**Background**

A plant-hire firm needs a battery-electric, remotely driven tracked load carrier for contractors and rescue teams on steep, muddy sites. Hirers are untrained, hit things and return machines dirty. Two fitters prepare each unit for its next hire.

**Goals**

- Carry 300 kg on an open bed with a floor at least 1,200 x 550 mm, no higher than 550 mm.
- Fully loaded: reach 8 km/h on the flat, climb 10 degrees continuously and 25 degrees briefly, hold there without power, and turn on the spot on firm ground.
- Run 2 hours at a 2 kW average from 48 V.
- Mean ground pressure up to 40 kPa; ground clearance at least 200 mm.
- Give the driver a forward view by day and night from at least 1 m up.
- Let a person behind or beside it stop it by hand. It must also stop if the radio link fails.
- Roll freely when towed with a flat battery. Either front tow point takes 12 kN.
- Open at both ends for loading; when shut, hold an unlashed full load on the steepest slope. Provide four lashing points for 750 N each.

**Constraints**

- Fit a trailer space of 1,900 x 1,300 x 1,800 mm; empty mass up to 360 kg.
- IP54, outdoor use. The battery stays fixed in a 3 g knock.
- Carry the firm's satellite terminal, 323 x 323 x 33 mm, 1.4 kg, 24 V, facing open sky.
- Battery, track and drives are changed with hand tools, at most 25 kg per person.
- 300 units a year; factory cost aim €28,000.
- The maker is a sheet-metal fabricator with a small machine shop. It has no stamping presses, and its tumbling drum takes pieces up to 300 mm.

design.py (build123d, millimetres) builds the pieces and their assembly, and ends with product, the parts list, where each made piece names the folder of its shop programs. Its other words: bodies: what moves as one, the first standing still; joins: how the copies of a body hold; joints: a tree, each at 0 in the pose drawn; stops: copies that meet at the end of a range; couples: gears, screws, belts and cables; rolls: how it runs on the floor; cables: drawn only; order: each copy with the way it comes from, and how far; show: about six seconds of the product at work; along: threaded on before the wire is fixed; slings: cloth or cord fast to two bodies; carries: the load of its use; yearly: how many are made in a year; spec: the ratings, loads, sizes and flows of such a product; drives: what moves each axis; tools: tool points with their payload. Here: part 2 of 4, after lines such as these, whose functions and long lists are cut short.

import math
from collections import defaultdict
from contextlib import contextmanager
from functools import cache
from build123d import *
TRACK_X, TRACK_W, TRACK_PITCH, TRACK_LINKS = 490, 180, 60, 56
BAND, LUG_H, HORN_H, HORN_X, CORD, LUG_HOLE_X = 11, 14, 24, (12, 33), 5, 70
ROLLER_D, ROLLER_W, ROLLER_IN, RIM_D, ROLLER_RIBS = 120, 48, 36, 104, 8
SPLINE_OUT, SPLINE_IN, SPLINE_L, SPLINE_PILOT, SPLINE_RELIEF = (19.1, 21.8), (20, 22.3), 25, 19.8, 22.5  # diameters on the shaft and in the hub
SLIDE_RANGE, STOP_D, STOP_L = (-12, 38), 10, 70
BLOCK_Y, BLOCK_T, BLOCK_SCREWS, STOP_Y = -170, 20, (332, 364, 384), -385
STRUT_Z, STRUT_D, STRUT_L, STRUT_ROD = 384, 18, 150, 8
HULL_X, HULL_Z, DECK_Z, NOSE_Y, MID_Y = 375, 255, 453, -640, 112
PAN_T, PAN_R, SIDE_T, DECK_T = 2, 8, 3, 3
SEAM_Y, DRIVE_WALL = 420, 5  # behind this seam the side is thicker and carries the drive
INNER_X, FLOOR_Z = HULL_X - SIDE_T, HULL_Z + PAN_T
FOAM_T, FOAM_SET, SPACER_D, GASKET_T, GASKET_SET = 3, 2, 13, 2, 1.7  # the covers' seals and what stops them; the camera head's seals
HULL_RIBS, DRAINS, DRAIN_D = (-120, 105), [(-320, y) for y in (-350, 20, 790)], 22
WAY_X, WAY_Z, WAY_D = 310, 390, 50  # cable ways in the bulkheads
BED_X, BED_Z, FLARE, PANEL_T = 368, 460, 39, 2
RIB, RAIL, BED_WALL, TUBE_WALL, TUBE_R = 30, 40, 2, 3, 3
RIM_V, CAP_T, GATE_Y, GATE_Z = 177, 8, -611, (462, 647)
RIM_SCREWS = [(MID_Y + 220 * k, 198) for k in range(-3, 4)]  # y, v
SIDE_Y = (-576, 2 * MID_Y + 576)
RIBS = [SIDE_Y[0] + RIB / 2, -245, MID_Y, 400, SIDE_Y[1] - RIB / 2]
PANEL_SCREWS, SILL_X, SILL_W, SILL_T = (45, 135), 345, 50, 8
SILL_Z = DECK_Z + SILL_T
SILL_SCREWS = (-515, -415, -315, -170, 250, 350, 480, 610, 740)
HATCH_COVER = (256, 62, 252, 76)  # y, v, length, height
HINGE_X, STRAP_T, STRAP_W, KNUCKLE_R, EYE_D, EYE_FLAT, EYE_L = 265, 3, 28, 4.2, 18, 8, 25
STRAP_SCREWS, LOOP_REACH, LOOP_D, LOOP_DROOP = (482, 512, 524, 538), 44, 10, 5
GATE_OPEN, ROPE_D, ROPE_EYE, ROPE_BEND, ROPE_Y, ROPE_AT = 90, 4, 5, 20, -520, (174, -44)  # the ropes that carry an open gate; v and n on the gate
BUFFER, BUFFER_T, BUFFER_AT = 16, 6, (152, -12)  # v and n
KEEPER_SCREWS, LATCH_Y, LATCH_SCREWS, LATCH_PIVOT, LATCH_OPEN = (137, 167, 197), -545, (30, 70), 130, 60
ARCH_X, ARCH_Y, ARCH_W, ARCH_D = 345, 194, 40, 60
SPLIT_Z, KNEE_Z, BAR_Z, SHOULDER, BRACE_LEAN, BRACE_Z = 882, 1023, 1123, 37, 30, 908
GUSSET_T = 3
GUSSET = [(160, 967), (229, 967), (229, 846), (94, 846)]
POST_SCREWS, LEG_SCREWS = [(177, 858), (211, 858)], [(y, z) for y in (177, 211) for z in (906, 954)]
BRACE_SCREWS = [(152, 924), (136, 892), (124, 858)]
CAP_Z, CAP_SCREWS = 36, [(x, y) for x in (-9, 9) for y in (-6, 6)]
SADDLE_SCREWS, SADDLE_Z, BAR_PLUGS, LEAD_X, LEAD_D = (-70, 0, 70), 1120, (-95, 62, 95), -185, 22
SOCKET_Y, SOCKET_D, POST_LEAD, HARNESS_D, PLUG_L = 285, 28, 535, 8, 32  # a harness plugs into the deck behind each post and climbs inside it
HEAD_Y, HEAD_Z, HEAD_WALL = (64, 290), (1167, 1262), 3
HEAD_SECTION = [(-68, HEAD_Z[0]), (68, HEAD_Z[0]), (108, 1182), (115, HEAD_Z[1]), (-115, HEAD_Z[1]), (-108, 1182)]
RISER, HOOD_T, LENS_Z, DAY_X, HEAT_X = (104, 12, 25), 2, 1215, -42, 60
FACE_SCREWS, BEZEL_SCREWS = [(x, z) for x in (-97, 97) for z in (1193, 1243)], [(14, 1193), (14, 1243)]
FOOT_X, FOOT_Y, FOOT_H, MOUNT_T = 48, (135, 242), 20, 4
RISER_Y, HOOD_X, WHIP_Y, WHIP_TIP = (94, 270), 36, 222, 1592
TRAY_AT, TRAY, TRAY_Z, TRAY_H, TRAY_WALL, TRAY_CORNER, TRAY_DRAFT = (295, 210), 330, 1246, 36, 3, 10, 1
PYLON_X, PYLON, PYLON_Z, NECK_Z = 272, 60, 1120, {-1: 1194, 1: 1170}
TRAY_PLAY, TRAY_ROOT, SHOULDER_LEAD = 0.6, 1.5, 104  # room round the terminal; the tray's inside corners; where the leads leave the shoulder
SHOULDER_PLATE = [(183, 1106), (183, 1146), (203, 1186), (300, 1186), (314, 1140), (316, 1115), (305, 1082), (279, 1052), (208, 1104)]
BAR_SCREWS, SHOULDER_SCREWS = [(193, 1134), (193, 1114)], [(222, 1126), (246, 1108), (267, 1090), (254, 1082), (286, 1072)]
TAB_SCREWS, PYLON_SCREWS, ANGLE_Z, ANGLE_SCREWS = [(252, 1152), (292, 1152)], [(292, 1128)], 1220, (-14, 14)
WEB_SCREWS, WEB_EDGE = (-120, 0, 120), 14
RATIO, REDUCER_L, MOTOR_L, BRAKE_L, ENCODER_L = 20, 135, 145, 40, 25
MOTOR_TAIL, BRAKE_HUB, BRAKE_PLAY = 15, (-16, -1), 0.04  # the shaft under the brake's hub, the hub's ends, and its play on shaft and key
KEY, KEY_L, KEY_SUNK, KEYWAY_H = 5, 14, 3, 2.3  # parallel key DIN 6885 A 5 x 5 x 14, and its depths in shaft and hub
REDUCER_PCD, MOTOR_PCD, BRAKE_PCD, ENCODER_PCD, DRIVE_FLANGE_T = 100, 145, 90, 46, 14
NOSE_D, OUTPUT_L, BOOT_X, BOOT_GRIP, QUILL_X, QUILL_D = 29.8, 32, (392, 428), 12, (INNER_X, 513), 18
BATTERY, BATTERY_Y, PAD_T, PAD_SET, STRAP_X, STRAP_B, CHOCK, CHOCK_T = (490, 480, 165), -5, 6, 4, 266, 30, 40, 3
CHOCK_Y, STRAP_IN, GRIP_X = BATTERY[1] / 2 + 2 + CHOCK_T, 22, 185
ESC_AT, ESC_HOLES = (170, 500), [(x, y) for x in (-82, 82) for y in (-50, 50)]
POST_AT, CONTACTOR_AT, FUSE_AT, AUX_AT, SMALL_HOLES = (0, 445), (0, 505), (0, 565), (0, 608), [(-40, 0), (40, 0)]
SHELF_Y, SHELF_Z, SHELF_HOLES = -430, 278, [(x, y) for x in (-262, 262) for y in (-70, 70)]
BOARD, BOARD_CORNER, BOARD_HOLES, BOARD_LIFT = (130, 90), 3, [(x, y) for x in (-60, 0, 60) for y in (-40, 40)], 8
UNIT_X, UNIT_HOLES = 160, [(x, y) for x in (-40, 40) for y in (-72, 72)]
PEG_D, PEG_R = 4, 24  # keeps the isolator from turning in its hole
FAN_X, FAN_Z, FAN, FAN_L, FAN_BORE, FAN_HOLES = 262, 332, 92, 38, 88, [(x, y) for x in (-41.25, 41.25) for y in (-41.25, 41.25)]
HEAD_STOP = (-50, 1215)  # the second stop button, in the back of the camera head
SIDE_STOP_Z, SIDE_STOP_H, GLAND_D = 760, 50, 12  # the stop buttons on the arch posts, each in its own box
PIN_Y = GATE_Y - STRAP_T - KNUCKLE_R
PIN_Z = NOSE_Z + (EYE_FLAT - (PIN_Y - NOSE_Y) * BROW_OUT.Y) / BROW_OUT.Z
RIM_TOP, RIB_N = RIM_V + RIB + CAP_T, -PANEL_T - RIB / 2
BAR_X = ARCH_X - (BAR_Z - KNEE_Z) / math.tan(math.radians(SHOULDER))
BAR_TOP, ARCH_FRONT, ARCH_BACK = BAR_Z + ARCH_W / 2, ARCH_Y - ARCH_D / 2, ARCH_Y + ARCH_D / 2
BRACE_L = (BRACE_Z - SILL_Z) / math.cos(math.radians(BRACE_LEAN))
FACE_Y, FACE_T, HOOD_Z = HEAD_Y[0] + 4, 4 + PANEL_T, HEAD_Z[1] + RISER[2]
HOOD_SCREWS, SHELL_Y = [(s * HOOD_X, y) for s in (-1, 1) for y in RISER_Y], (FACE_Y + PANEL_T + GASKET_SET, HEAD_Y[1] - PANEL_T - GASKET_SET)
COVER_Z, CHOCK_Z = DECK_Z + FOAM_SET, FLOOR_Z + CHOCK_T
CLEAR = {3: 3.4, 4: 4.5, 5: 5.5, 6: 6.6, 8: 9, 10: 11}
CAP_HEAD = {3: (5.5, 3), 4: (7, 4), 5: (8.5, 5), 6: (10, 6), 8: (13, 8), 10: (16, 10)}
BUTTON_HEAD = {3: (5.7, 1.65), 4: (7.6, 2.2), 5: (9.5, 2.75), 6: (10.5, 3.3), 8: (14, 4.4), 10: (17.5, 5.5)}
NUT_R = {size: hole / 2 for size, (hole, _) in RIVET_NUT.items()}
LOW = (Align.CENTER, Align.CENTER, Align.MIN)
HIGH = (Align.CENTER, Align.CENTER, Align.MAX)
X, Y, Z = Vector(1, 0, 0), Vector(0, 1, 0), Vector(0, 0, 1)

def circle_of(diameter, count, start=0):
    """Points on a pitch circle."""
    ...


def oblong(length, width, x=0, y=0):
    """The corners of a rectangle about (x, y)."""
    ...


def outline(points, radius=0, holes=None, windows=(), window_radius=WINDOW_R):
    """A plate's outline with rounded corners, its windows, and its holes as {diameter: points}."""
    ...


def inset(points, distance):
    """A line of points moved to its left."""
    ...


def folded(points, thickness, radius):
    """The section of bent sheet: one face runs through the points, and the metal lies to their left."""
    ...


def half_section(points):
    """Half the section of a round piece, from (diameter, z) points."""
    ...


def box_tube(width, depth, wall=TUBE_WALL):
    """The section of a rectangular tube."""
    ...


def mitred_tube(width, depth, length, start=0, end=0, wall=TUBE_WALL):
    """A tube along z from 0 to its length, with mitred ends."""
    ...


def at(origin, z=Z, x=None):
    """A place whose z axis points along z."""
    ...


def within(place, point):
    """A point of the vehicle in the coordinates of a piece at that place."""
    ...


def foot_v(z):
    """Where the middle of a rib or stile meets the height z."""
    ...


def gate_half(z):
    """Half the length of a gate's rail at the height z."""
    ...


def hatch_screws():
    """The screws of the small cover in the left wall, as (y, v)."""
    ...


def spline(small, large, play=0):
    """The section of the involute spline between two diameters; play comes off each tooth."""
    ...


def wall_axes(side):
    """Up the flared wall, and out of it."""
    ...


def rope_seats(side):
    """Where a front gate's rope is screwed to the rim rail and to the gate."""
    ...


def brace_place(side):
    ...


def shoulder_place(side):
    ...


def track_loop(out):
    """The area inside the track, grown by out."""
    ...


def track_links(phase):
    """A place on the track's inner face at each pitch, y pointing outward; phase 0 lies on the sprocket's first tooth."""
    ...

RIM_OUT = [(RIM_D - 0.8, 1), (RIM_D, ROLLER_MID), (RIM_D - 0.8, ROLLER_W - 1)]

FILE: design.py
@cache
def make_roller_tyre():
    with BuildPart() as tyre:
        with BuildSketch(Plane.XZ) as section:
            Polygon(*[(d / 2, z) for d, z in [*RIM_OUT, (ROLLER_D, ROLLER_W - 1), (ROLLER_D, 1)]], align=None)
            fillet(section.vertices().group_by(Axis.X)[-1], 2.5)
        revolve(axis=Axis.Z)
    return tyre.part


@cache
def make_track():
    """Bought: a band with cross lugs, guide horns on its steel cores, and a row of sprocket holes."""
    top = BAND + LUG_H
    with BuildPart() as link:
        with BuildSketch():
            Polygon((-20, BAND - 4), (20, BAND - 4), (10, BAND + 3), (5, top), (-5, top), (-10, BAND + 3), align=None)
        extrude(amount=TRACK_W / 2 - 1, both=True)
        with BuildSketch(Plane.YZ):
            Polygon((top - 7, -9), (top - 7, 9), (top + 1, 20), (top + 1, -20), align=None)
            for s in (-1, 1):
                Polygon((top - 6, s * TRACK_W / 2), (top + 1, s * TRACK_W / 2), (top + 1, s * (TRACK_W / 2 - 12)), align=None)
        extrude(amount=25, both=True, mode=Mode.SUBTRACT)
        with Locations(*[at((0, top, s * LUG_HOLE_X), Y) for s in (-1, 1)]):
            Hole(3, 4)
        with BuildSketch(Plane.XY.offset(HORN_X[0]), Plane.XY.offset(-HORN_X[1])):
            Polygon((-10, 3), (10, 3), (7, 5 - HORN_H), (3, -HORN_H), (-3, -HORN_H), (-7, 5 - HORN_H), align=None)
        extrude(amount=HORN_X[1] - HORN_X[0])
    cores, holes = track_links(0.5), track_links(0)
    with BuildPart() as track:
        extrude(track_loop(BAND), TRACK_W / 2, both=True)
        extrude(track_loop(0), TRACK_W / 2, both=True, mode=Mode.SUBTRACT)
        with Locations(*holes):
            Box(30, 3 * BAND, 22, mode=Mode.SUBTRACT)
        with Locations(*cores):
            add(link.part)
    return track.part


# ======== Bed
@cache
def make_sill():
    """The foot of a side wall, screwed to the deck; two holes that cross drain the arch's post to the outside."""
    with BuildPart() as sill:
        extrude(outline(oblong(SILL_W, SIDE_Y[1] - SIDE_Y[0] + 4, 0, MID_Y), 0, {CLEAR[6]: [(0, y) for y in SILL_SCREWS], SOCKET_D + 1: [(0, SOCKET_Y)], 12: [(0, ARCH_Y)]}), SILL_T)
        with Locations(at((0, ARCH_Y, SILL_T / 2), X)):
            Hole(2.5)
    return sill.part


@cache
def make_bed_rib():
    foot = foot_v(SILL_Z)
    with BuildPart() as rib:
        add(mitred_tube(RIB, RIB, RIM_V - foot, FLARE, wall=BED_WALL))
        with Locations(*[at((RIB / 2, 0, v - foot), X) for v in PANEL_SCREWS]):
            Hole(NUT_R[6], BED_WALL)
        with Locations(at((-RIB / 2, 0, 12), -X)):  # drain
            Hole(2.75, BED_WALL)
    return rib.part


@cache
def make_rim_rail():
    half = (SIDE_Y[1] - SIDE_Y[0]) / 2
    with BuildPart() as rail:
        extrude(box_tube(RIB, RIB, BED_WALL), half, both=True)
        with Locations(*[at((RIB / 2, v - RIM_V - RIB / 2, y - MID_Y), X) for y, v in RIM_SCREWS]):
            Hole(NUT_R[4], BED_WALL)
        with Locations(*[at((-RIB / 2, 0, s * (MID_Y - ROPE_Y)), -X) for s in (-1, 1)]):
            Hole(NUT_R[6], BED_WALL)
    return rail.part


@cache
def make_rim_cap():
    """A flat bar on the rail, which shields the panel's edge and carries the latches."""
    with BuildPart() as cap:
        extrude(outline(oblong(RAIL, CAP_T), 1), (SIDE_Y[1] - SIDE_Y[0]) / 2, both=True)
        with Locations(*[at((0, 0, s * (MID_Y - LATCH_Y - y)), Y) for s in (-1, 1) for y in LATCH_SCREWS]):
            Hole(2.5)
    return cap.part


def side_panel(holes, windows):
    with BuildPart() as panel:
        extrude(outline(oblong(SIDE_Y[1] - SIDE_Y[0], RIM_V + RIB - 5, MID_Y, (RIM_V + RIB) / 2 + 2), 2,
                        {CLEAR[6]: [(y, v) for y in RIBS for v in PANEL_SCREWS], CLEAR[4]: RIM_SCREWS, **holes}, windows), PANEL_T / 2, both=True)
    return panel.part


@cache
def make_left_panel():
    y, v, length, height = HATCH_COVER
    return side_panel({2 * NUT_R[4]: hatch_screws()}, [oblong(length - 36, height - 32, y, v)])


@cache
def make_right_panel():
    return side_panel({}, [])


@cache
def make_side_cover():
    y, v, length, height = HATCH_COVER
    with BuildPart() as cover:
        extrude(outline(oblong(length, height, y, v), 3, {CLEAR[4]: hatch_screws()}), PANEL_T / 2, both=True)
    return cover.part


def gate_rail(z, screws):
    half = gate_half(z)
    with BuildPart() as rail:
        add(mitred_tube(RAIL, RIB, 2 * half, -FLARE, FLARE, BED_WALL))
        for screw in screws:
            with Locations(*[at((screw - z, -RIB / 2, half + s * HINGE_X), -Y) for s in (-1, 1)]):
                Hole(NUT_R[5], BED_WALL)
        with Locations(at((-RAIL / 2, 0, half), -X)):  # vent
            Hole(2.75, BED_WALL)
    return rail.part


@cache
def make_gate_top_rail():
    middle, eye = GATE_Z[1] - RAIL / 2, rope_seats(1)[1].position
    with BuildPart() as rail:
        add(gate_rail(middle, []))
        with Locations(*[at((eye.Z - middle, RIB / 2, gate_half(middle) + s * eye.X), Y) for s in (-1, 1)]):
            Hole(NUT_R[6], BED_WALL)
    return rail.part


@cache
def make_gate_low_rail():
    return gate_rail(GATE_Z[0] + RAIL / 2, STRAP_SCREWS[:1])


@cache
def make_gate_stile():
    """Drilled through both faces, so that it serves at either end."""
    foot = foot_v(GATE_Z[0])
    with BuildPart() as stile:
        add(mitred_tube(RIB, RIB, RIM_TOP - foot, FLARE, wall=BED_WALL))
        with Locations(*[at((0, 0, v - foot), Y) for v in KEEPER_SCREWS]):
            Hole(NUT_R[5])
    return stile.part


def gate_upright(screws):
    low = GATE_Z[0] + RAIL
    with BuildPart() as upright:
        extrude(box_tube(RAIL, RIB, BED_WALL), GATE_Z[1] - RAIL - low)
        for z in screws:
            with Locations(at((0, -RIB / 2, z - low), -Y)):
                Hole(NUT_R[5], BED_WALL)
    return upright.part


@cache
def make_gate_middle_post():
    return gate_upright([])


@cache
def make_gate_hinge_post():
    return gate_upright(STRAP_SCREWS[1:])


@cache
def make_gate_sheet():
    low, high, eye = GATE_Z[0] + 12, GATE_Z[1] - 12, rope_seats(1)[1].position
    with BuildPart() as sheet:
        extrude(outline([(s * (gate_half(z) + 9), z) for s, z in ((-1, low), (1, low), (1, high), (-1, high))], 3,
                        {2 * NUT_R[6]: [(s * eye.X, eye.Z) for s in (-1, 1)]}), PANEL_T / 2, both=True)
    return sheet.part


KNUCKLE_WRAP = 290


@cache
def make_hinge_strap():
    """Its origin lies on the hinge pin; x points into the gate and y up."""
    top = STRAP_SCREWS[-1] + 12 - PIN_Z
    with BuildPart() as strap:
        extrude(Plane.YZ.offset(KNUCKLE_R) * outline([(0, -STRAP_W / 2), (top, -STRAP_W / 2), (top, STRAP_W / 2), (0, STRAP_W / 2)], 0, {CLEAR[5]: [(z - PIN_Z, 0) for z in STRAP_SCREWS]}), STRAP_T)
        fillet(strap.edges().filter_by(Axis.X).group_by(Axis.Y)[-1], 10)
        with BuildSketch(Plane.XZ):
            with Locations((KNUCKLE_R + STRAP_T / 2, 0)):
                Rectangle(STRAP_T, STRAP_W)
        revolve(axis=Axis((0, 0, 0), -Z), revolution_arc=KNUCKLE_WRAP)
    return strap.part


EYE = [(EYE_D - 1, 0), (EYE_D, 0.5), (EYE_D, EYE_L - 0.5), (EYE_D - 1, EYE_L)]
EYE_X = STRAP_W / 2 + 0.5


@cache
def make_hinge_eye():
    with BuildPart() as eye:
        revolve(half_section([(8.5, 0), *EYE, (8.5, EYE_L)]), Axis.Z)
        split(bisect_by=Plane.YZ.offset(EYE_FLAT), keep=Keep.BOTTOM)  # it is welded on this flat
    return eye.part


LOOP_X, LOOP_BEND = EYE_X + EYE_L - 6, 12


@cache
def make_hinge_loop():
    """A lashing loop on the hinge's eyes."""
    with BuildPart() as loop:
        with BuildLine() as path:
            FilletPolyline((-LOOP_X, -EYE_D / 2), (-LOOP_X, -LOOP_REACH), (LOOP_X, -LOOP_REACH), (LOOP_X, -EYE_D / 2), radius=LOOP_BEND)
        with BuildSketch(Plane((-LOOP_X, -EYE_D / 2, 0), z_dir=Y)):
            Circle(LOOP_D / 2)
        sweep(path=path.line)
    return loop.part


@cache
def make_gate_buffer():
    """The latches draw the gate against it."""
    with BuildPart() as buffer:
        extrude(outline(oblong(BUFFER, BUFFER), 3), BUFFER_T)
    return buffer.part


KEEPER_V, HOOK_Y = RIM_TOP + 3, 23


@cache
def make_latch_keeper():
    """Wraps the gate's corner and ends in the hook for the latch; x runs in from the gate's face, y is v."""
    with BuildPart() as keeper:
        extrude(folded([(0, KEEPER_SCREWS[0] - 14), (0, KEEPER_V), (HOOK_Y, KEEPER_V), (HOOK_Y, KEEPER_V + 18)], STRAP_T, STRAP_T), RIB / 2, both=True)
        with Locations(*[at((0, v, 0), X) for v in KEEPER_SCREWS]):
            Hole(CLEAR[5] / 2, STRAP_T)
    return keeper.part


# ======== Arch
def cross_drilled(tube, place, screws):
    """An arch tube with holes for rivet nuts across the vehicle at (y, z)."""
    across = within(place, place.position + X)
    with BuildPart() as drilled:
        add(tube)
        with Locations(*[at(within(place, Vector(place.position.X, y, z)), across) for y, z in screws]):
            Hole(NUT_R[6], ARCH_W)
    return drilled.part


def arch_post(side):
    """Takes its harness in at the back and carries a stop button on the outside."""
    outside = at((side * ARCH_W / 2, 0, SIDE_STOP_Z - SILL_Z), X * side, Z)
    with BuildPart() as post:
        add(cross_drilled(mitred_tube(ARCH_W, ARCH_D, SPLIT_Z - SILL_Z), Pos(ARCH_X, ARCH_Y, SILL_Z), POST_SCREWS))
        with Locations(at((0, ARCH_D / 2, POST_LEAD - SILL_Z), Y)):
            Hole(LEAD_D / 2, TUBE_WALL)
        with Locations(*[outside * Pos(p) for p in SMALL_HOLES]):
            Hole(NUT_R[4], TUBE_WALL)
        with Locations(outside):
            Hole(GLAND_D / 2 + 0.2, TUBE_WALL)
    return post.part


@cache
def make_left_post():
    return arch_post(1)


@cache
def make_right_post():
    return arch_post(-1)


@cache
def make_arch_leg():
    return cross_drilled(mitred_tube(ARCH_W, ARCH_D, KNEE_Z - SPLIT_Z, 0, (90 - SHOULDER) / 2), Pos(ARCH_X, ARCH_Y, SPLIT_Z), LEG_SCREWS)


@cache
def make_arch_brace():
    with BuildPart() as brace:
        add(cross_drilled(mitred_tube(ARCH_D, ARCH_W, BRACE_L, -BRACE_LEAN, 90 - BRACE_LEAN), brace_place(1), BRACE_SCREWS))
        with Locations(*[at((ARCH_D / 2, x, BRACE_L + CAP_Z - 10 + y), X) for x, y in CAP_SCREWS]):
            Hole(NUT_R[4], TUBE_WALL)
        with Locations(at((-ARCH_D / 2, 0, 32), -X)):  # drain
            Hole(2.75, TUBE_WALL)
    return brace.part


@cache
def make_brace_cap():
    with BuildPart() as cap:
        extrude(outline(oblong(ARCH_W - 4, 30), 2, {CLEAR[4]: CAP_SCREWS}), GUSSET_T)
    return cap.part


@cache
def make_gusset():
    with BuildPart() as gusset:
        extrude(outline(GUSSET, 3, {CLEAR[6]: POST_SCREWS + LEG_SCREWS + BRACE_SCREWS}), GUSSET_T / 2, both=True)
    return gusset.part


@cache
def make_right_shoulder():
    return mitred_tube(ARCH_W, ARCH_D, math.hypot(ARCH_X - BAR_X, BAR_Z - KNEE_Z), -(90 - SHOULDER) / 2, SHOULDER / 2)


@cache
def make_left_shoulder():
    """Carries the terminal's pylon and takes its cable in."""
    place = shoulder_place(1)
    with BuildPart() as shoulder:
        add(make_right_shoulder())
        with Locations(*[at(within(place, Vector(x, ARCH_Y, z)), Y) for x, z in SHOULDER_SCREWS]):
            Hole(NUT_R[5])
        with Locations(at((ARCH_W / 2, 0, SHOULDER_LEAD), X)):
            Hole(LEAD_D / 2, TUBE_WALL)
    return shoulder.part


@cache
def make_arch_bar():
    """x points up and z toward the right side."""
    with BuildPart() as bar:
        add(mitred_tube(ARCH_W, ARCH_D, 2 * BAR_X, -SHOULDER / 2, SHOULDER / 2))
        with Locations(*[at((z - BAR_Z, 0, BAR_X - x), Y) for x, z in BAR_SCREWS]):
            Hole(NUT_R[5])
        with Locations(*[at((SADDLE_Z - BAR_Z, -ARCH_D / 2, BAR_X - x), -Y) for x in SADDLE_SCREWS]):
            Hole(NUT_R[6], TUBE_WALL)
        with Locations(*[at((-ARCH_W / 2, 0, BAR_X - x), -X) for x in BAR_PLUGS]):
            Hole(NUT_R[5], TUBE_WALL)
        with Locations(at((ARCH_W / 2, 0, BAR_X - LEAD_X), X)):
            Hole(LEAD_D / 2, TUBE_WALL)
    return bar.part


# ======== Terminal mount
@cache
def make_shoulder_plate():
    with BuildPart() as plate:
        extrude(outline(SHOULDER_PLATE, 5, {CLEAR[5]: BAR_SCREWS + SHOULDER_SCREWS + TAB_SCREWS + PYLON_SCREWS}), GUSSET_T / 2, both=True)
    return plate.part


@cache
def make_pylon():
    with BuildPart() as pylon:
        add(mitred_tube(PYLON, ARCH_D, TRAY_Z - PYLON_Z, -20))
        with Locations(*[at((x - PYLON_X, 0, z - PYLON_Z), Y) for x, z in TAB_SCREWS + PYLON_SCREWS]):
            Hole(NUT_R[5])
        with Locations(*[at((PYLON / 2, y, ANGLE_Z - PYLON_Z), X) for y in ANGLE_SCREWS]):
            Hole(NUT_R[5], TUBE_WALL)
    return pylon.part


ANGLE_HOLE = (PYLON_X + PYLON / 2 + 22, ARCH_Y)


@cache
def make_tray_angle():
    """Its origin lies where the pylon meets the tray."""
    with BuildPart() as angle:
        extrude(Plane.XZ * folded([(34, 0), (0, 0), (0, -40)], GUSSET_T, GUSSET_T), 26, both=True)
        with Locations(*[at((0, y, ANGLE_Z - TRAY_Z), X) for y in ANGLE_SCREWS], at((ANGLE_HOLE[0] - PYLON_X - PYLON / 2, 0, 0))):
            Hole(CLEAR[5] / 2, GUSSET_T)
    return angle.part


def fairing(way):
    """A flared sheet from the pylon's neck to the front (-1) or rear (1) edge of the tray; it lies in the vehicle's own place."""
    edge, root = TRAY_AT[1] + way * (TRAY / 2 - 4), ARCH_Y + way * (ARCH_D / 2 + GUSSET_T)
    line = [(edge, TRAY_Z), (edge - way * 24, TRAY_Z), (root, NECK_Z[way]), (root, TAB_SCREWS[0][1] - 11)]
    start, slope = Vector(0, *line[1]), Vector(0, root - line[1][0], NECK_Z[way] - TRAY_Z)
    run, left, right = slope.length, TRAY_AT[0] - TRAY / 2 + TRAY_CORNER, TRAY_AT[0] + TRAY / 2 - TRAY_CORNER
    inner, outer = SHOULDER_PLATE[2][0], PYLON_X + PYLON / 2 + 2
    with BuildPart() as sheet:
        extrude(Plane.YZ.offset(left) * folded(line[::way], PANEL_T, GUSSET_T), right - left, dir=X)
        for wide, neck, beyond in ((left, inner, left - 10), (right, outer, right + 10)):
            with BuildSketch(Plane(start, x_dir=X, z_dir=X.cross(slope))):
                with BuildLine():
                    SagittaArc((wide, 4), (neck, run - 8), (wide - neck) / 9)
                    Polyline((neck, run - 8), (neck, run + 60), (beyond, run + 60), (beyond, 4), (wide, 4))
                make_face()
            extrude(amount=80, both=True, mode=Mode.SUBTRACT)
        with BuildSketch(Plane.XZ.offset(-root)):
            Polygon((inner, NECK_Z[way] - 6), (TAB_SCREWS[0][0] - 11, TAB_SCREWS[0][1] + 10), (TAB_SCREWS[0][0] - 11, PYLON_Z), (inner, PYLON_Z), align=None)
        extrude(amount=5, both=True, mode=Mode.SUBTRACT)
        with Locations(*[at((x, root, z), Y) for x, z in TAB_SCREWS], *[at((x, y, TRAY_Z)) for x, y in fairing_screws(way)]):
            Hole(CLEAR[5] / 2, 4)
    return sheet.part


def fairing_screws(way):
    return [(TRAY_AT[0] + x, TRAY_AT[1] + way * (TRAY / 2 - WEB_EDGE)) for x in WEB_SCREWS]


@cache
def make_front_fairing():
    return fairing(-1)


@cache
def make_rear_fairing():
    return fairing(1)


def tray_holes():
    """The screws under the terminal, from the tray's middle."""
    return [(x - TRAY_AT[0], y - TRAY_AT[1]) for x, y in [*fairing_screws(-1), *fairing_screws(1), ANGLE_HOLE]]


def tray_outline(less):
    with BuildSketch() as shape:
        Rectangle(TRAY - 2 * less, TRAY - 2 * less)
        chamfer(shape.vertices(), TRAY_CORNER - less * (2 - math.sqrt(2)))
    return shape.sketch


def tray_corners(less=None):
    """The two screws in each corner: on the tray's leaning wall, or on an upright face that lies so far inside its foot."""
    reach, lean = (TRAY - TRAY_CORNER) / math.sqrt(2), math.tan(math.radians(TRAY_DRAFT))
    return [(Vector(x, y, 0) * (reach + (z * lean if less is None else -less)) + Z * z, Vector(x, y, 0)) for x, y in circle_of(2, 4, 45) for z in (11, 26)]


def tray_hollow():
    with BuildPart() as hollow:
        extrude(Plane.XY.offset(TRAY_WALL) * tray_outline(TRAY_WALL), TRAY_H - TRAY_WALL, taper=-TRAY_DRAFT)
        fillet(hollow.edges() - hollow.edges().group_by(Axis.Z)[-1], TRAY_ROOT)
    return hollow.part


def tray_moulding():
    with BuildPart() as tray:
        extrude(tray_outline(0), TRAY_H, taper=-TRAY_DRAFT)
        fillet(tray.edges().group_by(Axis.Z)[0], 3)
        add(tray_hollow(), mode=Mode.SUBTRACT)
        with Locations(*tray_holes(), *oblong(TRAY - 30, 40)):  # screws and drains
            Hole(3.5)
        with Locations(TRAY_LEAD):
            Hole(LEAD_D / 2)
    return tray.part


TRAY_LEAD = (PYLON_X - TRAY_AT[0], ARCH_Y - TRAY_AT[1])


@cache
def make_terminal_tray():
    with BuildPart() as tray:
        add(tray_moulding())
        with Locations(*[at(*corner) for corner in tray_corners()]):
            Hole(CLEAR[4] / 2, 5)
    return tray.part


# ======== Camera head; some of its pieces, such as the saddle and the housing, lie in the vehicle's own place
FOOT_SCREWS = [(s * FOOT_X, y) for s in (-1, 1) for y in FOOT_Y]
SADDLE_X, MOUNT_Y, LEAD_AT = 92, 112, (ARCH_Y, 1212)


@cache
def make_camera_saddle():
    with BuildPart() as saddle:
        extrude(Plane.YZ * folded([(ARCH_FRONT, BAR_Z - ARCH_W / 2 + 2), (ARCH_FRONT, BAR_TOP), (MOUNT_Y + 8, BAR_TOP)], GUSSET_T, GUSSET_T), SADDLE_X, both=True)
        with Locations(*[at((x, ARCH_FRONT, SADDLE_Z), Y) for x in SADDLE_SCREWS]):
            Hole(CLEAR[6] / 2, GUSSET_T)
        with Locations(*[(s * FOOT_X, FOOT_Y[0], BAR_TOP) for s in (-1, 1)]):
            Hole(CLEAR[5] / 2, GUSSET_T)
    return saddle.part


@cache
def make_saddle_rib():
    """Its origin lies in the saddle's inside corner."""
    with BuildPart() as rib:
        extrude(outline([(0, -4), (-4, 0), (-24, 0), (-24, -4), (-4, -24), (0, -24)]), GUSSET_T / 2, both=True)
    return rib.part


@cache
def make_camera_plate():
    with BuildPart() as plate:
        extrude(outline(oblong(2 * SADDLE_X, FOOT_Y[1] + 20 - MOUNT_Y, 0, (FOOT_Y[1] + 20 + MOUNT_Y) / 2), 8, {CLEAR[5]: FOOT_SCREWS}), MOUNT_T)
    return plate.part


@cache
def make_camera_foot():
    with BuildPart() as foot:
        with BuildSketch():
            SlotCenterToCenter(FOOT_Y[1] - FOOT_Y[0], 32, rotation=90)
            SlotOverall(FOOT_Y[1] - FOOT_Y[0] - 24, 20, rotation=90, mode=Mode.SUBTRACT)
        extrude(amount=FOOT_H)
        with Locations(*[(0, s * (FOOT_Y[1] - FOOT_Y[0]) / 2) for s in (-1, 1)]):
            Hole(CLEAR[5] / 2)
    return foot.part


def head_outline(less):
    ring = [HEAD_SECTION[-1], *HEAD_SECTION, HEAD_SECTION[0]]
    return outline([(p.X, p.Y) for p in inset(ring, less)[1:-1]], max(10 - less, 2))


def across(y):
    """The plane across the vehicle at y, seen from the front."""
    return Plane.XZ.offset(-y)


def head_side(side, z, y=0):
    """A place on the housing's left (1) or right (-1) wall."""
    (low_x, low_z), (top_x, top_z) = HEAD_SECTION[2:4]
    x = low_x + (top_x - low_x) * (z - low_z) / (top_z - low_z)
    return at((side * x, y, z), (side * (top_z - low_z), 0, low_x - top_x), Y)


PORT_D, PORT_OPEN = 2.8, 70  # screw ports for 3.5 mm thread-forming screws


def head_profile():
    """The extruded section, seen from the front, with its screw ports and the ribs that are tapped."""
    with BuildSketch() as hollow:
        add(head_outline(HEAD_WALL))
        with Locations(*[(s * FOOT_X, HEAD_Z[0]) for s in (-1, 1)], *[(s * HOOD_X, HEAD_Z[1]) for s in (-1, 1)]):
            RectangleRounded(14, 4 * HEAD_WALL, 2, mode=Mode.SUBTRACT)
        with Locations(*[Location((x, z), 0 if x < 0 else 180) for x, z in FACE_SCREWS]):
            Circle(PORT_D / 2 + HEAD_WALL, mode=Mode.SUBTRACT)
            Rectangle(20, HEAD_WALL, align=(Align.MAX, Align.CENTER), mode=Mode.SUBTRACT)
            Circle(PORT_D / 2)
            Polygon((0, 0), *[(6, s * 6 * math.tan(math.radians(PORT_OPEN / 2))) for s in (-1, 1)], align=None)
    return head_outline(0) - hollow.sketch


@cache
def make_camera_housing():
    with BuildPart() as housing:
        extrude(across(SHELL_Y[0]) * head_profile(), SHELL_Y[1] - SHELL_Y[0], dir=Y)
        with Locations(*[(x, y, HEAD_Z[1]) for x, y in HOOD_SCREWS]):
            Hole(2, 7)
        with Locations(*[(x, y, HEAD_Z[0]) for x, y in FOOT_SCREWS]):
            Hole(2.5, 7)
        with Locations((0, WHIP_Y, HEAD_Z[1])):
            Hole(8.25, 4)
        with Locations(head_side(-1, *LEAD_AT[::-1])):
            Hole(11.25, 4)
    return housing.part


@cache
def make_head_gasket():
    """Seals each end of the housing and closes round the screws."""
    with BuildPart() as gasket:
        with BuildSketch():
            add(head_outline(0))
            with BuildSketch(mode=Mode.SUBTRACT):
                add(head_outline(2 * HEAD_WALL))
                with Locations(*[(x + math.copysign(6, x), z) for x, z in FACE_SCREWS]):
                    SlotCenterToCenter(12, 12, mode=Mode.SUBTRACT)
            with Locations(*FACE_SCREWS):
                Circle(1.75, mode=Mode.SUBTRACT)
        extrude(amount=GASKET_T)
    return gasket.part


@cache
def make_camera_back():
    with BuildPart() as back:
        extrude(head_outline(0), PANEL_T)
        with Locations(*FACE_SCREWS):
            Hole(2)
        with Locations(HEAD_STOP):
            Hole(11.25)
    return back.part


@cache
def make_name_plate():
    with BuildPart() as plate:
        extrude(outline(oblong(170, 44), 4), PANEL_T)
    return plate.part


@cache
def make_hood_riser():
    with BuildPart() as riser:
        Box(*RISER, align=LOW)
        with Locations((-HOOD_X, 0), (HOOD_X, 0)):
            Hole(CLEAR[4] / 2)
    return riser.part


@cache
def make_camera_hood():
    brim = [(-124, 1264), (-114, 1278), (-RISER[0] / 2 - 2, HOOD_Z), (RISER[0] / 2 + 2, HOOD_Z), (114, 1278), (124, 1264)]
    with BuildPart() as hood:
        extrude(across(HEAD_Y[0] - 4) * folded(brim, HOOD_T, HOOD_T), HEAD_Y[1] - HEAD_Y[0] + 8, dir=Y)
        with Locations(*[(x, y, HOOD_Z) for x, y in HOOD_SCREWS]):
            Hole(CLEAR[4] / 2, 3)
        with Locations((0, WHIP_Y, HOOD_Z)):
            Hole(12.5, 3)
    return hood.part


CAMERA_SCREWS, ROUND_SCREWS, LENS_D = [(0, -19), (0, 19)], [(-27, 0), (27, 0)], 28


@cache
def make_camera_face():
    """Seen from the front."""
    clear = [(x + a, LENS_Z + b) for x in (DAY_X, HEAT_X) for a, b in CAMERA_SCREWS] + [(HEAT_X + a, LENS_Z + b) for a, b in ROUND_SCREWS]
    with BuildPart() as face:
        extrude(head_outline(0), FACE_T)
        extrude(Plane.XY.offset(PANEL_T) * head_outline(HEAD_WALL), FACE_Y - HEAD_Y[0], mode=Mode.SUBTRACT)
        for diameter, centres in {LENS_D: [(DAY_X, LENS_Z), (HEAT_X, LENS_Z)], CLEAR[3]: clear, 4: FACE_SCREWS, PORT_D: BEZEL_SCREWS}.items():
            with Locations(*centres):
                Hole(diameter / 2)
    return face.part


BEZEL_T, WINDOW_D, WINDOW_T, DAY_WINDOW = 2, 32, 2, 9


@cache
def make_square_bezel():
    """The day camera's sun shade, seen from the front."""
    left, right = FACE_SCREWS[0][0], BEZEL_SCREWS[0][0]
    with BuildPart() as bezel:
        extrude(outline(oblong(right - left + 12, 62, (left + right) / 2, 1218), 5, {4: FACE_SCREWS[:2] + BEZEL_SCREWS}), BEZEL_T)
        for width, height, radius, z, mode in ((74, 58, 8, BEZEL_T, Mode.ADD), (58, 46, 10, DAY_WINDOW + WINDOW_T, Mode.SUBTRACT)):
            with BuildSketch(Plane.XY.offset(z)):
                with Locations((DAY_X, LENS_Z + 1)):
                    RectangleRounded(width, height - 2, radius)
            with BuildSketch(Plane.XY.offset(22)):
                with Locations((DAY_X, LENS_Z + 1)):
                    RectangleRounded(72 if mode == Mode.ADD else 66, 54 if mode == Mode.ADD else 49, 6)
            loft(mode=mode)
        with Locations((DAY_X, LENS_Z)):
            Cylinder(24, 5, align=LOW, mode=Mode.SUBTRACT)
            Hole(LENS_D / 2)
        with Locations((DAY_X, LENS_Z, DAY_WINDOW)):
            Cylinder(WINDOW_D / 2 + 0.4, 3, align=LOW, mode=Mode.SUBTRACT)
    return bezel.part


HEAT_WINDOW = 5
ROUND_OUT = [(62, 0), (62, 6), (60, 7), (48, 7), (48, 9.5), (47, 10)]
ROUND_IN = [(45, 0), (45, 3), (LENS_D, 3), (LENS_D, HEAT_WINDOW), (WINDOW_D + 0.4, HEAT_WINDOW), (WINDOW_D + 0.4, 8), (36, 10)]


@cache
def make_round_bezel():
    with BuildPart() as bezel:
        revolve(half_section(ROUND_OUT + ROUND_IN[::-1]), Axis.Z)
        with Locations(*ROUND_SCREWS):
            Hole(1.5)
    return bezel.part


# ======== Inside the hull
BATTERY_Z = CHOCK_Z + PAD_SET


@cache
def make_battery_pad():
    with BuildPart() as pad:
        extrude(outline(oblong(BATTERY[0] - 20, STRAP_B), 5), PAD_T)
    return pad.part


@cache
def make_battery_strap():
    x, top = BATTERY[0] / 2 + 1.5, BATTERY_Z + BATTERY[2] - CHOCK_Z
    with BuildPart() as strap:
        extrude(Plane.XZ * folded([(-STRAP_X - 12, 0), (-x, 0), (-x, top), (x, top), (x, 0), (STRAP_X + 12, 0)], STRAP_T, STRAP_T), STRAP_B / 2, both=True)
        with Locations((-STRAP_X, 0), (STRAP_X, 0)):
            Hole(CLEAR[6] / 2 + 0.5, STRAP_T)
    return strap.part

@cache
def make_electronics_shelf():
    x, top = SHELF_HOLES[-1][0], SHELF_Z - FLOOR_Z - PANEL_T
    with BuildPart() as shelf:
        extrude(Plane.XZ * folded([(-x - 12, 0), (-x + 20, 0), (-x + 20, top), (x - 20, top), (x - 20, 0), (x + 12, 0)], PANEL_T, PANEL_T), 90, both=True)
        for diameter, centres in {CLEAR[6] + 1: SHELF_HOLES, 4.2: BOARD_HOLES, 2 * NUT_R[4]: [(s * UNIT_X + a, b) for s in (-1, 1) for a, b in UNIT_HOLES]}.items():
            with Locations(*centres):
                Hole(diameter / 2)
    return shelf.part


BOARD_T = 1.6


@cache
def make_controller_board():
    with BuildPart() as board:
        extrude(outline(oblong(*BOARD), BOARD_CORNER, {3.2: BOARD_HOLES}), BOARD_T)
    return board.part


# ======== Bought units; z of the drive's parts points outboard from the hull's inner wall
MOTOR_Z = -REDUCER_L
BRAKE_Z = MOTOR_Z - MOTOR_L
ENCODER_Z = BRAKE_Z - BRAKE_L
PILOT_L = DRIVE_WALL + 4
BOX_Z, BOX_TOP = ESC_AT[0] - INNER_X, 84
KEY_SEAT = at((0, MOTOR_TAIL / 2 - KEY_SUNK, sum(BRAKE_HUB) / 2 - MOTOR_L), Y, Z)  # on the motor


@cache
def make_reducer_case():
    with BuildPart() as case:
        revolve(half_section([(46, PILOT_L), (80, PILOT_L), (80, 0), (115, 0), (115, MOTOR_Z + 25), (46, MOTOR_Z + 25)]), Axis.Z)
        extrude(Plane.XY.offset(MOTOR_Z) * outline(oblong(130, 130), 10), 25)
        revolve(half_section([(0, PILOT_L), (46, PILOT_L), (46, 4), (42.1, 4), (42.1, -29.9), (96, -29.9), (96, -100.1), (44.1, -100.1), (44.1, MOTOR_Z + 6), (110, MOTOR_Z + 6),
                              (110, MOTOR_Z), (0, MOTOR_Z)]), Axis.Z, mode=Mode.SUBTRACT)
        with Locations(*circle_of(REDUCER_PCD, 4, 45), *[(x, y, MOTOR_Z) for x, y in circle_of(MOTOR_PCD, 4, 45)]):
            Hole(4, 20)
    return case.part


@cache
def make_reducer_output():
    """The shaft seal runs on its ground outside; its JIS D 2001 22 x 20 x 1 socket is blind."""
    shoulder = BOOT_X[0] - INNER_X
    with BuildPart() as output:
        revolve(half_section([(0, SPLINE_L - 1), (SPLINE_RELIEF, SPLINE_L - 1), (SPLINE_RELIEF, OUTPUT_L), (NOSE_D - 1.2, OUTPUT_L), (NOSE_D, OUTPUT_L - 0.6), (NOSE_D, shoulder),
                              (40.6, shoulder), (42, shoulder - 1.2), (42, -30), (92, -30), (92, -68), (0, -68)]), Axis.Z)
        extrude(spline(*SPLINE_IN), OUTPUT_L, mode=Mode.SUBTRACT)
    return output.part


BOOT_L, BOOT_D = BOOT_X[1] - BOOT_X[0], 35


@cache
def make_spline_boot():
    """Keeps the grease in and the mud out of both splines."""
    a, b, middle = BOOT_GRIP, BOOT_L - BOOT_GRIP, BOOT_L / 2
    with BuildPart() as boot:
        revolve(half_section([(NOSE_D, 0), (BOOT_D, 0), (BOOT_D, a - 1), (46, middle - 2), (46, middle + 2), (BOOT_D, b + 1), (BOOT_D, BOOT_L), (NOSE_D, BOOT_L),
                              (NOSE_D, b), (42, middle + 0.5), (42, middle - 0.5), (NOSE_D, a)]), Axis.Z)
    return boot.part


@cache
def make_gas_spring_body():
    """z points forward from the guide block."""
    with BuildPart() as body:
        revolve(half_section([(0, -12), (8, -12), (8, 0), (24, 0), (24, 28), (STRUT_D, 31), (STRUT_D, STRUT_L - 2), (STRUT_D - 4, STRUT_L), (STRUT_ROD + 0.1, STRUT_L),
                              (STRUT_ROD + 0.1, STRUT_L - 80), (0, STRUT_L - 80)]), Axis.Z)
    return body.part


@cache
def make_gas_spring_rod():
    reach = BLOCK_Y - BLOCK_T / 2 - STOP_Y
    with BuildPart() as rod:
        with Locations((0, 0, reach)):
            Cylinder(STRUT_ROD / 2, reach - STRUT_L + 30, align=HIGH)
        with Locations(at((0, 0, reach), Y)):
            Cylinder(10, 10)
            Hole(STOP_D / 2)
    return rod.part


@cache
def make_fan():
    """It blows along z; the impeller is drawn with its frame."""
    with BuildPart() as fan:
        extrude(outline(oblong(FAN, FAN), 5, {FAN_BORE: [(0, 0)], CLEAR[4]: FAN_HOLES}), FAN_L)
        Cylinder(20, FAN_L - 2, align=LOW)
        for turn in (0, 90):
            Box(FAN_BORE + 2, 4, 3, rotation=(0, 0, turn), align=LOW)
        with Locations(*[Rot(0, 0, 360 * k / 7) * Pos(29, 0, FAN_L / 2) * Rot(40, 0, 0) for k in range(7)]):
            Box(25, 1.5, 22)
    return fan.part


FILTER, FILTER_H, FILTER_FOOT, LOUVRES = 104, 16, 4, 9


@cache
def make_fan_filter():
    """Louvres that shed the rain, y up; the filter mat behind them is left out."""
    opening = 72
    with BuildPart() as grille:
        extrude(outline(oblong(FILTER, FILTER), 8, {CLEAR[4]: FAN_HOLES}), FILTER_H)
        with Locations(*[(x, y, FILTER_FOOT) for x, y in FAN_HOLES]):
            Cylinder(4.5, FILTER_H, align=LOW, mode=Mode.SUBTRACT)
        Box(opening, opening + 14, FILTER_H, align=LOW, mode=Mode.SUBTRACT)
        with Locations(*[Pos(0, 9.5 * (k - (LOUVRES - 1) / 2), FILTER_H - 5) * Rot(35, 0, 0) for k in range(LOUVRES)]):
            Box(opening + 1, 1.5, 10)
    return grille.part


@cache
def make_reducer_input():
    with BuildPart() as hub:
        revolve(half_section([(0, -68.5), (92, -68.5), (92, -100), (44, -100), (44, MOTOR_Z + 8), (22, MOTOR_Z + 8), (22, MOTOR_Z + 46), (0, MOTOR_Z + 46)]), Axis.Z)
    return hub.part


@cache
def make_motor_stator():
    """Flange 130 with a 110 pilot and four M8 on a 145 circle."""
    with BuildPart() as motor:
        extrude(outline(oblong(130, 130), 10, {CLEAR[8]: circle_of(MOTOR_PCD, 4, 45)}), -12)
        Cylinder(54.97, 5, align=LOW)
        Cylinder(58, MOTOR_L, align=HIGH)
        with Locations(*[(0, 0, -z) for z in range(24, MOTOR_L - 10, 12)]):
            Cylinder(61, 5)
        with Locations((0, BOX_TOP - 16, BOX_Z - MOTOR_Z)):
            Box(64, 32, 84)
        revolve(half_section([(0, 5), (25.1, 5), (25.1, -19.9), (71, -19.9), (71, -125.1), (15.1, -125.1), (15.1, -MOTOR_L), (0, -MOTOR_L)]), Axis.Z, mode=Mode.SUBTRACT)
        with Locations(*[(x, y, -MOTOR_L) for x, y in circle_of(BRAKE_PCD, 3, 30)]):
            Hole(2.5, 14)
    return motor.part


@cache
def make_motor_rotor():
    tail = -MOTOR_L - BRAKE_L - 15
    with BuildPart() as rotor:
        revolve(half_section([(0, 45), (21, 45), (22, 44.5), (22, 8), (25, 8), (25, -20), (70, -20), (70, -125), (MOTOR_TAIL, -125), (MOTOR_TAIL, tail + 0.5), (MOTOR_TAIL - 1, tail), (0, tail)]), Axis.Z)
        with Locations(KEY_SEAT):
            add(make_brake_key(), mode=Mode.SUBTRACT)
    return rotor.part


@cache
def make_brake_body():
    with BuildPart() as brake:
        revolve(half_section([(26, 0), (106, 0), (106, -BRAKE_L), (18, -BRAKE_L), (18, -16.1), (78, -16.1), (78, -5.9), (26, -5.9)]), Axis.Z)
        with Locations(*circle_of(BRAKE_PCD, 3, 30)):
            Hole(CLEAR[5] / 2)
        with Locations(*[(x, y, -BRAKE_L) for x, y in circle_of(ENCODER_PCD, 2)]):
            Hole(1.5, 9)
    return brake.part


@cache
def make_brake_disc():
    """Slides on the motor's keyed tail, and floats between the brake's friction faces."""
    bore, (back, front) = MOTOR_TAIL + BRAKE_PLAY, BRAKE_HUB
    with BuildPart() as disc:
        revolve(half_section([(bore, front - 0.6), (bore + 1.2, front), (24, front), (24, -6), (76, -6), (76, back), (bore, back)]), Axis.Z)
        Box(KEY + BRAKE_PLAY, MOTOR_TAIL / 2 + KEYWAY_H, BRAKE_L, align=(Align.CENTER, Align.MIN, Align.MAX), mode=Mode.SUBTRACT)
    return disc.part


@cache
def make_brake_key():
    with BuildPart() as key:
        with BuildSketch():
            SlotOverall(KEY_L, KEY)
        extrude(amount=KEY)
    return key.part


@cache
def make_encoder():
    with BuildPart() as encoder:
        Cylinder(29, ENCODER_L - 1, align=HIGH)
        Hole(7.6, 17)
        with Locations(*circle_of(ENCODER_PCD, 2)):
            Hole(CLEAR[3] / 2)
    return encoder.part


@cache
def make_shaft_seal():
    with BuildPart() as seal:
        revolve(half_section([(62, 0), (62, 8), (42, 8), (42, 6), (57, 6), (57, 0)]), Axis.Z)
    return seal.part


def unit(length, width, height, foot, holes, diameter, terminals=()):
    """A cased electrical unit on a mounting foot; terminals are (x, y, diameter) on its top."""
    with BuildPart() as case:
        extrude(outline(oblong(*foot), 4, {diameter: holes}), 4)
        extrude(outline(oblong(length, width), 5), height)
        for x, y, d in terminals:
            with Locations((x, y, height)):
                Cylinder(d / 2, TERMINAL_H, align=LOW)
    return case.part


TERMINAL_H, ESC_H, CONTACTOR_H, FUSE_H, POST_H, UNIT_H = 10, 50, 66, 32, 26, 40
ESC_PHASES, ESC_SUPPLY, ESC_PLUGS = [(x, 45, 16) for x in (-26, 0, 26)], [(-22, -45, 16), (22, -45, 16)], [(x, 0, 14) for x in (-51, -17, 17, 51)]
ESC_KEY = [(0, -22, 10)]  # feeds the logic and the precharge
PAIR, COIL_Y = [(-13, 0, 14), (13, 0, 14)], -17
UNIT_PORTS = [(x, y, 12) for y in (-40, 0, 40) for x in (-25, 25)]


@cache
def make_motor_controller():
    """The air of the fans passes between the fins under it."""
    with BuildPart() as controller:
        add(unit(140, 124, ESC_H, (184, 124), ESC_HOLES, CLEAR[6] + 0.4, ESC_PHASES + ESC_SUPPLY + ESC_PLUGS + ESC_KEY))
        with Locations((0, 0, 4)):
            with GridLocations(10, 0, 13, 1):
                Box(7.5, 124, 20, align=LOW, mode=Mode.SUBTRACT)
    return controller.part


@cache
def make_contactor():
    return unit(58, 52, CONTACTOR_H, (100, 30), SMALL_HOLES, CLEAR[6], PAIR + [(0, COIL_Y, 10)])


@cache
def make_main_fuse():
    return unit(58, 34, FUSE_H, (100, 30), SMALL_HOLES, CLEAR[6], PAIR)


@cache
def make_auxiliary_fuse():
    return unit(58, 30, POST_H, (100, 30), SMALL_HOLES, CLEAR[6], PAIR)


@cache
def make_minus_post():
    return unit(58, 34, POST_H, (100, 30), SMALL_HOLES, CLEAR[6], PAIR)


@cache
def make_converter():
    return unit(100, 120, UNIT_H, (100, 160), UNIT_HOLES, CLEAR[4], UNIT_PORTS)


@cache
def make_radio_router():
    return unit(104, 122, UNIT_H, (104, 160), UNIT_HOLES, CLEAR[4], UNIT_PORTS)


BATTERY_PORTS, PORT_Z = [(-45, 22), (45, 22), (-130, 14), (130, 18)], 130  # minus, plus, CAN and charge: x, diameter


@cache
def make_battery():
    with BuildPart() as battery:
        Box(*BATTERY, align=LOW)
        fillet(battery.edges(), 6)
        with Locations(*[(s * GRIP_X, 0, BATTERY[2]) for s in (-1, 1)]):  # two sunk handles
            Box(90, 130, 50, align=HIGH, mode=Mode.SUBTRACT)
        with Locations(*[at((s * GRIP_X, 0, BATTERY[2] - 10), Y) for s in (-1, 1)]):
            Cylinder(9, 130)
        for x, diameter in BATTERY_PORTS:
            with Locations(at((x, BATTERY[1] / 2, PORT_Z), Y)):
                Cylinder(diameter / 2, TERMINAL_H, align=LOW)
    return battery.part


def panel_part(thread, front, depth):
    """A part that a nut holds in a wall; front is its outside as (diameter, z)."""
    with BuildPart() as part:
        revolve(half_section([(0, -depth), (thread - 3, -depth), (thread - 3, -14), (thread, -14), (thread, 0), *front, (0, front[-1][1])]), Axis.Z)
    return part.part


PANEL_DEPTH, WHIP_DEPTH, DAY_L, HEAT_L = 45, 24, 60, 50
STOP_HEAD = [(30, 0), (30, 10), (18, 10), (18, 18), (40, 18), (40, 26), (30, 32)]


@cache
def make_stop_button():
    return panel_part(22, STOP_HEAD, PANEL_DEPTH)


@cache
def make_side_stop():
    """A stop button in its own box, with a sealed cable entry in its back."""
    with BuildPart() as box:
        add(unit(64, 64, SIDE_STOP_H, (100, 30), SMALL_HOLES, CLEAR[4]))
        Cylinder(GLAND_D / 2, TUBE_WALL, align=HIGH)
        revolve(half_section([(0, SIDE_STOP_H), *[(d, SIDE_STOP_H + z) for d, z in STOP_HEAD], (0, SIDE_STOP_H + STOP_HEAD[-1][1])]), Axis.Z)
    return box.part


@cache
def make_isolator():
    with BuildPart() as isolator:
        add(panel_part(30, [(58, 0), (58, 8), (36, 12), (36, 16)], PANEL_DEPTH))
        with Locations((0, 0, 16)):
            Box(12, 54, 18, align=LOW)
        with Locations((0, PEG_R)):
            Cylinder(PEG_D / 2, PAN_T, align=HIGH)
    return isolator.part


@cache
def make_charge_socket():
    return panel_part(30, [(42, 0), (42, 4), (36, 4), (36, 22), (32, 24)], PANEL_DEPTH)


@cache
def make_vent():
    return panel_part(16, [(30, 0), (30, 5), (28, 7), (16, 7), (16, 10)], 15)


@cache
def make_antenna():
    """Whip on a 50 ohm N bulkhead base."""
    tip = WHIP_TIP - HEAD_Z[1]
    return panel_part(16, [(24, 0), (24, 93), (32, 95), (32, 103), (25, 105), (25, 131), (18, 133), (14, tip - 18), (15, tip - 17), (15, tip - 3), (10, tip)], WHIP_DEPTH)


def grommet(hole, bore, wall, lip):
    side = [(hole, wall / 2), (hole + 2 * lip, wall / 2), (hole + 2 * lip, wall / 2 + 2), (bore, wall / 2 + 2)]
    with BuildPart() as ring:
        revolve(half_section([(d, -z) for d, z in side[::-1]] + side), Axis.Z)
    return ring.part


@cache
def make_grommet():
    return grommet(WAY_D + 6, WAY_D - 4, PAN_T, 4)


@cache
def make_lead_seal():
    return grommet(LEAD_D, HARNESS_D, TUBE_WALL, 1.5)


@cache
def make_drain_valve():
    """A duckbill; its slit is shut."""
    with BuildPart() as valve:
        add(grommet(DRAIN_D, 12, PAN_T, 2))
        with Locations((0, 0, -PAN_T / 2 - 2)):
            Cone(3, 8, 9, align=HIGH)
            Cone(1.5, 6, 7, align=HIGH, mode=Mode.SUBTRACT)
    return valve.part


SOCKET_H, SOCKET_DEPTH, SOCKET_THREAD = 9, 22, 8


@cache
def make_harness_socket():
    return panel_part(22, [(SOCKET_D, 0), (SOCKET_D, SOCKET_H), (16, SOCKET_H), (16, SOCKET_H + SOCKET_THREAD)], SOCKET_DEPTH)


@cache
def make_harness_plug():
    """It passes through the holes of the lead seals."""
    with BuildPart() as plug:
        revolve(half_section([(16, 0), (20, 0), (20, 13), (17, 14), (17, 24), (12, PLUG_L), (0, PLUG_L), (0, SOCKET_THREAD + 1), (16, SOCKET_THREAD + 1)]), Axis.Z)
    return plug.part


def camera(depth):
    with BuildPart() as module:
        extrude(outline(oblong(42, 46), 4), -depth)
        Cylinder(LENS_D / 2 - 1, PANEL_T + 2, align=LOW)
        with Locations(*CAMERA_SCREWS):
            Hole(1.5, 7)
    return module.part


@cache
def make_day_camera():
    return camera(DAY_L)


@cache
def make_thermal_camera():
    return camera(HEAT_L)


@cache
def make_window():
    with BuildPart() as pane:
        Cylinder(WINDOW_D / 2, WINDOW_T, align=LOW)
    return pane.part


@cache
def make_terminal():
    """Stands on the tray's floor; its rounded lower edge clears the tray's inside corner."""
    with BuildPart() as terminal:
        extrude(tray_outline(TRAY_WALL + TRAY_PLAY), TRAY_H - TRAY_WALL)
        fillet(terminal.edges().group_by(Axis.Z)[0], TRAY_ROOT)
        with Locations(*tray_holes()):
            Hole(2.5, 12)
        with Locations(*[at(point - Z * TRAY_WALL, way) for point, way in tray_corners(TRAY_WALL + TRAY_PLAY)]):
            Hole(2, 9)
        with Locations(TRAY_LEAD):  # its socket
            Cylinder(8, SOCKET_THREAD, align=HIGH)
    return terminal.part


SHACKLE_X, SHACKLE_EYE, SHACKLE_BOW = 27.5, 22, (38, 62)


@cache
def make_shackle_bow():
    """Its origin lies on the bolt, which runs along x."""
    radius, drop = SHACKLE_BOW
    angle = math.atan2(drop, SHACKLE_X) - math.acos(radius / math.hypot(drop, SHACKLE_X))
    x, z = radius * math.cos(angle), radius * math.sin(angle) - drop
    with BuildPart() as bow:
        with BuildLine(Plane.XZ) as path:
            Line((SHACKLE_X, 0), (x, z))
            ThreePointArc((x, z), (0, -drop - radius), (-x, z))
            Line((-x, z), (-SHACKLE_X, 0))
        with BuildSketch(Plane((SHACKLE_X, 0, 0), z_dir=(x - SHACKLE_X, 0, z))):
            Circle(10)
        sweep(path=path.line)
        with Locations(*[at(X * s * SHACKLE_X, X) for s in (-1, 1)]):
            add(shackle_eye())
        with Locations(at((0, 0, 0), X)):
            Hole(10.1)
        with Locations(*[at(X * s * SHACKLE_HALF, X * s) for s in (-1, 1)]):
            Cylinder(19, 5, align=LOW, mode=Mode.SUBTRACT)
    return bow.part


def shackle_eye():
    with BuildPart() as eye:
        Cylinder(21, SHACKLE_EYE)
        fillet(eye.edges().filter_by(GeomType.CIRCLE), 4)
    return eye.part


SHACKLE_HALF = SHACKLE_X + SHACKLE_EYE / 2
COTTER_X = SHACKLE_HALF + 22


@cache
def make_shackle_bolt():
    with BuildPart() as bolt:
        revolve(half_section([(0, -SHACKLE_HALF - 22), (12, -SHACKLE_HALF - 22), (18, -SHACKLE_HALF - 10), (28, -SHACKLE_HALF - 8), (28, -SHACKLE_HALF), (20, -SHACKLE_HALF),
                              (20, COTTER_X + 5), (17, COTTER_X + 7), (0, COTTER_X + 7)]), Axis.Z)
        with Locations(at(Z * COTTER_X, Y)):
            Hole(2.5)
    return bolt.part


@cache
def make_cotter_pin():
    with BuildPart() as pin:
        revolve(half_section([(0, 14), (6, 14), (7.5, 12), (7.5, 10), (5, 10), (5, -58), (3, -60), (0, -60)]), Axis.Z)
    return pin.part


def gate_rope(side):
    """Hangs in a bight inside the shut gate, and is as long as its eyes lie apart when the gate is open."""
    up, seats = wall_axes(side)[0], rope_seats(side)
    rim, gate = [(seat * Pos(0, 0, ROPE_EYE / 2)).position for seat in seats]
    pin = Vector(0, PIN_Y, PIN_Z)
    taut = (pin + (gate - pin).rotate(Axis.X, GATE_OPEN) - rim).length
    rise = (rim - gate).dot(up)
    drop = (taut - rise - (rim - up * rise - gate).length + (4 - math.pi) * ROPE_BEND) / 2
    with BuildPart() as rope:
        with BuildLine() as path:
            FilletPolyline(rim - up * 6, rim - up * (rise + drop), gate - up * drop, gate - up * 6, radius=ROPE_BEND)
        with BuildSketch(Plane(rim - up * 6, z_dir=up)):
            Circle(ROPE_D / 2)
        sweep(path=path.line)
        with Locations(*seats):
            add(make_ring(CLEAR[6], 16, ROPE_EYE))
    return rope.part


@cache
def make_left_gate_rope():
    return gate_rope(1)


@cache
def make_right_gate_rope():
    return gate_rope(-1)


LATCH_H, LATCH_W, BAIL_Y, BAIL_Z = 11, 44, GATE_Y + HOOK_Y - STRAP_T - 3.2 - LATCH_Y, 10


@cache
def make_latch_base():
    """y runs along the rim away from the gate, z out of it."""
    with BuildPart() as base:
        extrude(outline(oblong(34, LATCH_PIVOT + 4, 0, LATCH_PIVOT / 2 + 6), 4, {CLEAR[5]: [(0, y) for y in LATCH_SCREWS]}), 3)
        with Locations((0, LATCH_PIVOT, 0)):
            Box(LATCH_W - 6.2, 12, LATCH_H, align=LOW)
        with Locations(at((0, LATCH_PIVOT, LATCH_H), X)):
            Cylinder(6, LATCH_W - 6.2)
            Cylinder(2.5, LATCH_W)
    return base.part


@cache
def make_latch_lever():
    with BuildPart() as lever:
        with BuildSketch(Plane.YZ) as side:
            Polygon((0, 3.2), (LATCH_PIVOT + 8, 3.2), (LATCH_PIVOT + 8, 19), (50, 22), (0, 16), align=None)
            fillet(side.vertices().group_by(Axis.X)[-1], 7.5)
        extrude(amount=LATCH_W / 2, both=True)
        with BuildSketch(Plane.YZ):
            Polygon((6, 0), (LATCH_PIVOT + 12, 0), (LATCH_PIVOT + 12, 30), (LATCH_PIVOT - 8, 30), (LATCH_PIVOT - 8, 17), (50, 19), (6, 13.5), align=None)
        extrude(amount=LATCH_W / 2 - 3, both=True, mode=Mode.SUBTRACT)
        with BuildLine(Plane.XY.offset(BAIL_Z)) as path:
            FilletPolyline((-18.8, 3), (-18.8, BAIL_Y), (18.8, BAIL_Y), (18.8, 3), radius=3.5)
        with BuildSketch(Plane((-18.8, 3, BAIL_Z), z_dir=Y)):
            Circle(2.8)
        sweep(path=path.line)
        with Locations(*[(0, y) for y in LATCH_SCREWS]):
            Hole(6)
        with Locations(at((0, LATCH_PIVOT, LATCH_H), X)):
            Hole(2.55)
    return lever.part


# ======== Standard parts
def shank(diameter, length):
    return [(diameter, 0), (diameter, -length + 0.5), (diameter - 1, -length), (0, -length)]


def socketed(head, diameter, length, key):
    """A screw with a hexagon socket; head is its outside as (diameter, z)."""
    height = head[0][1]
    with BuildPart() as screw:
        revolve(half_section([(0, height), *head, *shank(diameter, length)]), Axis.Z)
        with BuildSketch(Plane.XY.offset(height)):
            RegularPolygon(key / 2, 6, major_radius=False)
        extrude(amount=-height * 0.55, mode=Mode.SUBTRACT)
    return screw.part


@cache
def make_cap_screw(diameter, length):
    head, height = CAP_HEAD[diameter]
    return socketed([(head * 0.9, height), (head, height * 0.9), (head, 0)], diameter, length, round(diameter * 0.8 * 2) / 2)


@cache
def make_button_screw(diameter, length):
    head, height = BUTTON_HEAD[diameter]
    return socketed([(diameter * 0.78, height), (head * 0.9, height * 0.4), (head, height * 0.15), (head, 0)], diameter, length, diameter * 0.6)


@cache
def make_tapping_screw(length):
    with BuildPart() as screw:
        revolve(half_section([(0, 2.9), (4.5, 2.9), (6.6, 1.7), (6.6, 0), (3.5, 0), (3.5, 2.8 - length), (0.7, -length), (0, -length)]), Axis.Z)
    return screw.part


@cache
def make_nut(diameter, flats, height, collar=0):
    with BuildPart() as nut:
        with BuildSketch():
            RegularPolygon(flats / 2, 6, major_radius=False)
        extrude(amount=height)
        revolve(half_section([(0, 0), (flats - 0.1, 0), (flats * 1.16, flats * 0.06), (flats * 1.16, height - flats * 0.06), (flats - 0.1, height), (0, height)]), Axis.Z, mode=Mode.INTERSECT)
        if collar:
            with Locations((0, 0, height)):
                Cone(flats * 0.47, flats * 0.4, collar - height, align=LOW)
        Hole(diameter / 2)
    return nut.part


TENSION_L = 120


@cache
def make_tension_screw():
    with BuildPart() as screw:
        with BuildSketch():
            RegularPolygon(12, 6, major_radius=False)
        extrude(amount=10)
        revolve(half_section([(0, 0), *shank(16, TENSION_L)]), Axis.Z)
    return screw.part


@cache
def make_stud(diameter, length):
    with BuildPart() as stud:
        revolve(half_section([(0, 0), (diameter, 0), (diameter, length - 0.6), (diameter - 1.2, length), (0, length)]), Axis.Z)
    return stud.part


@cache
def make_ring(bore, outside, height, down=False):
    with BuildPart() as ring:
        Cylinder(outside / 2, height, align=HIGH if down else LOW)
        Hole(bore / 2)
    return ring.part
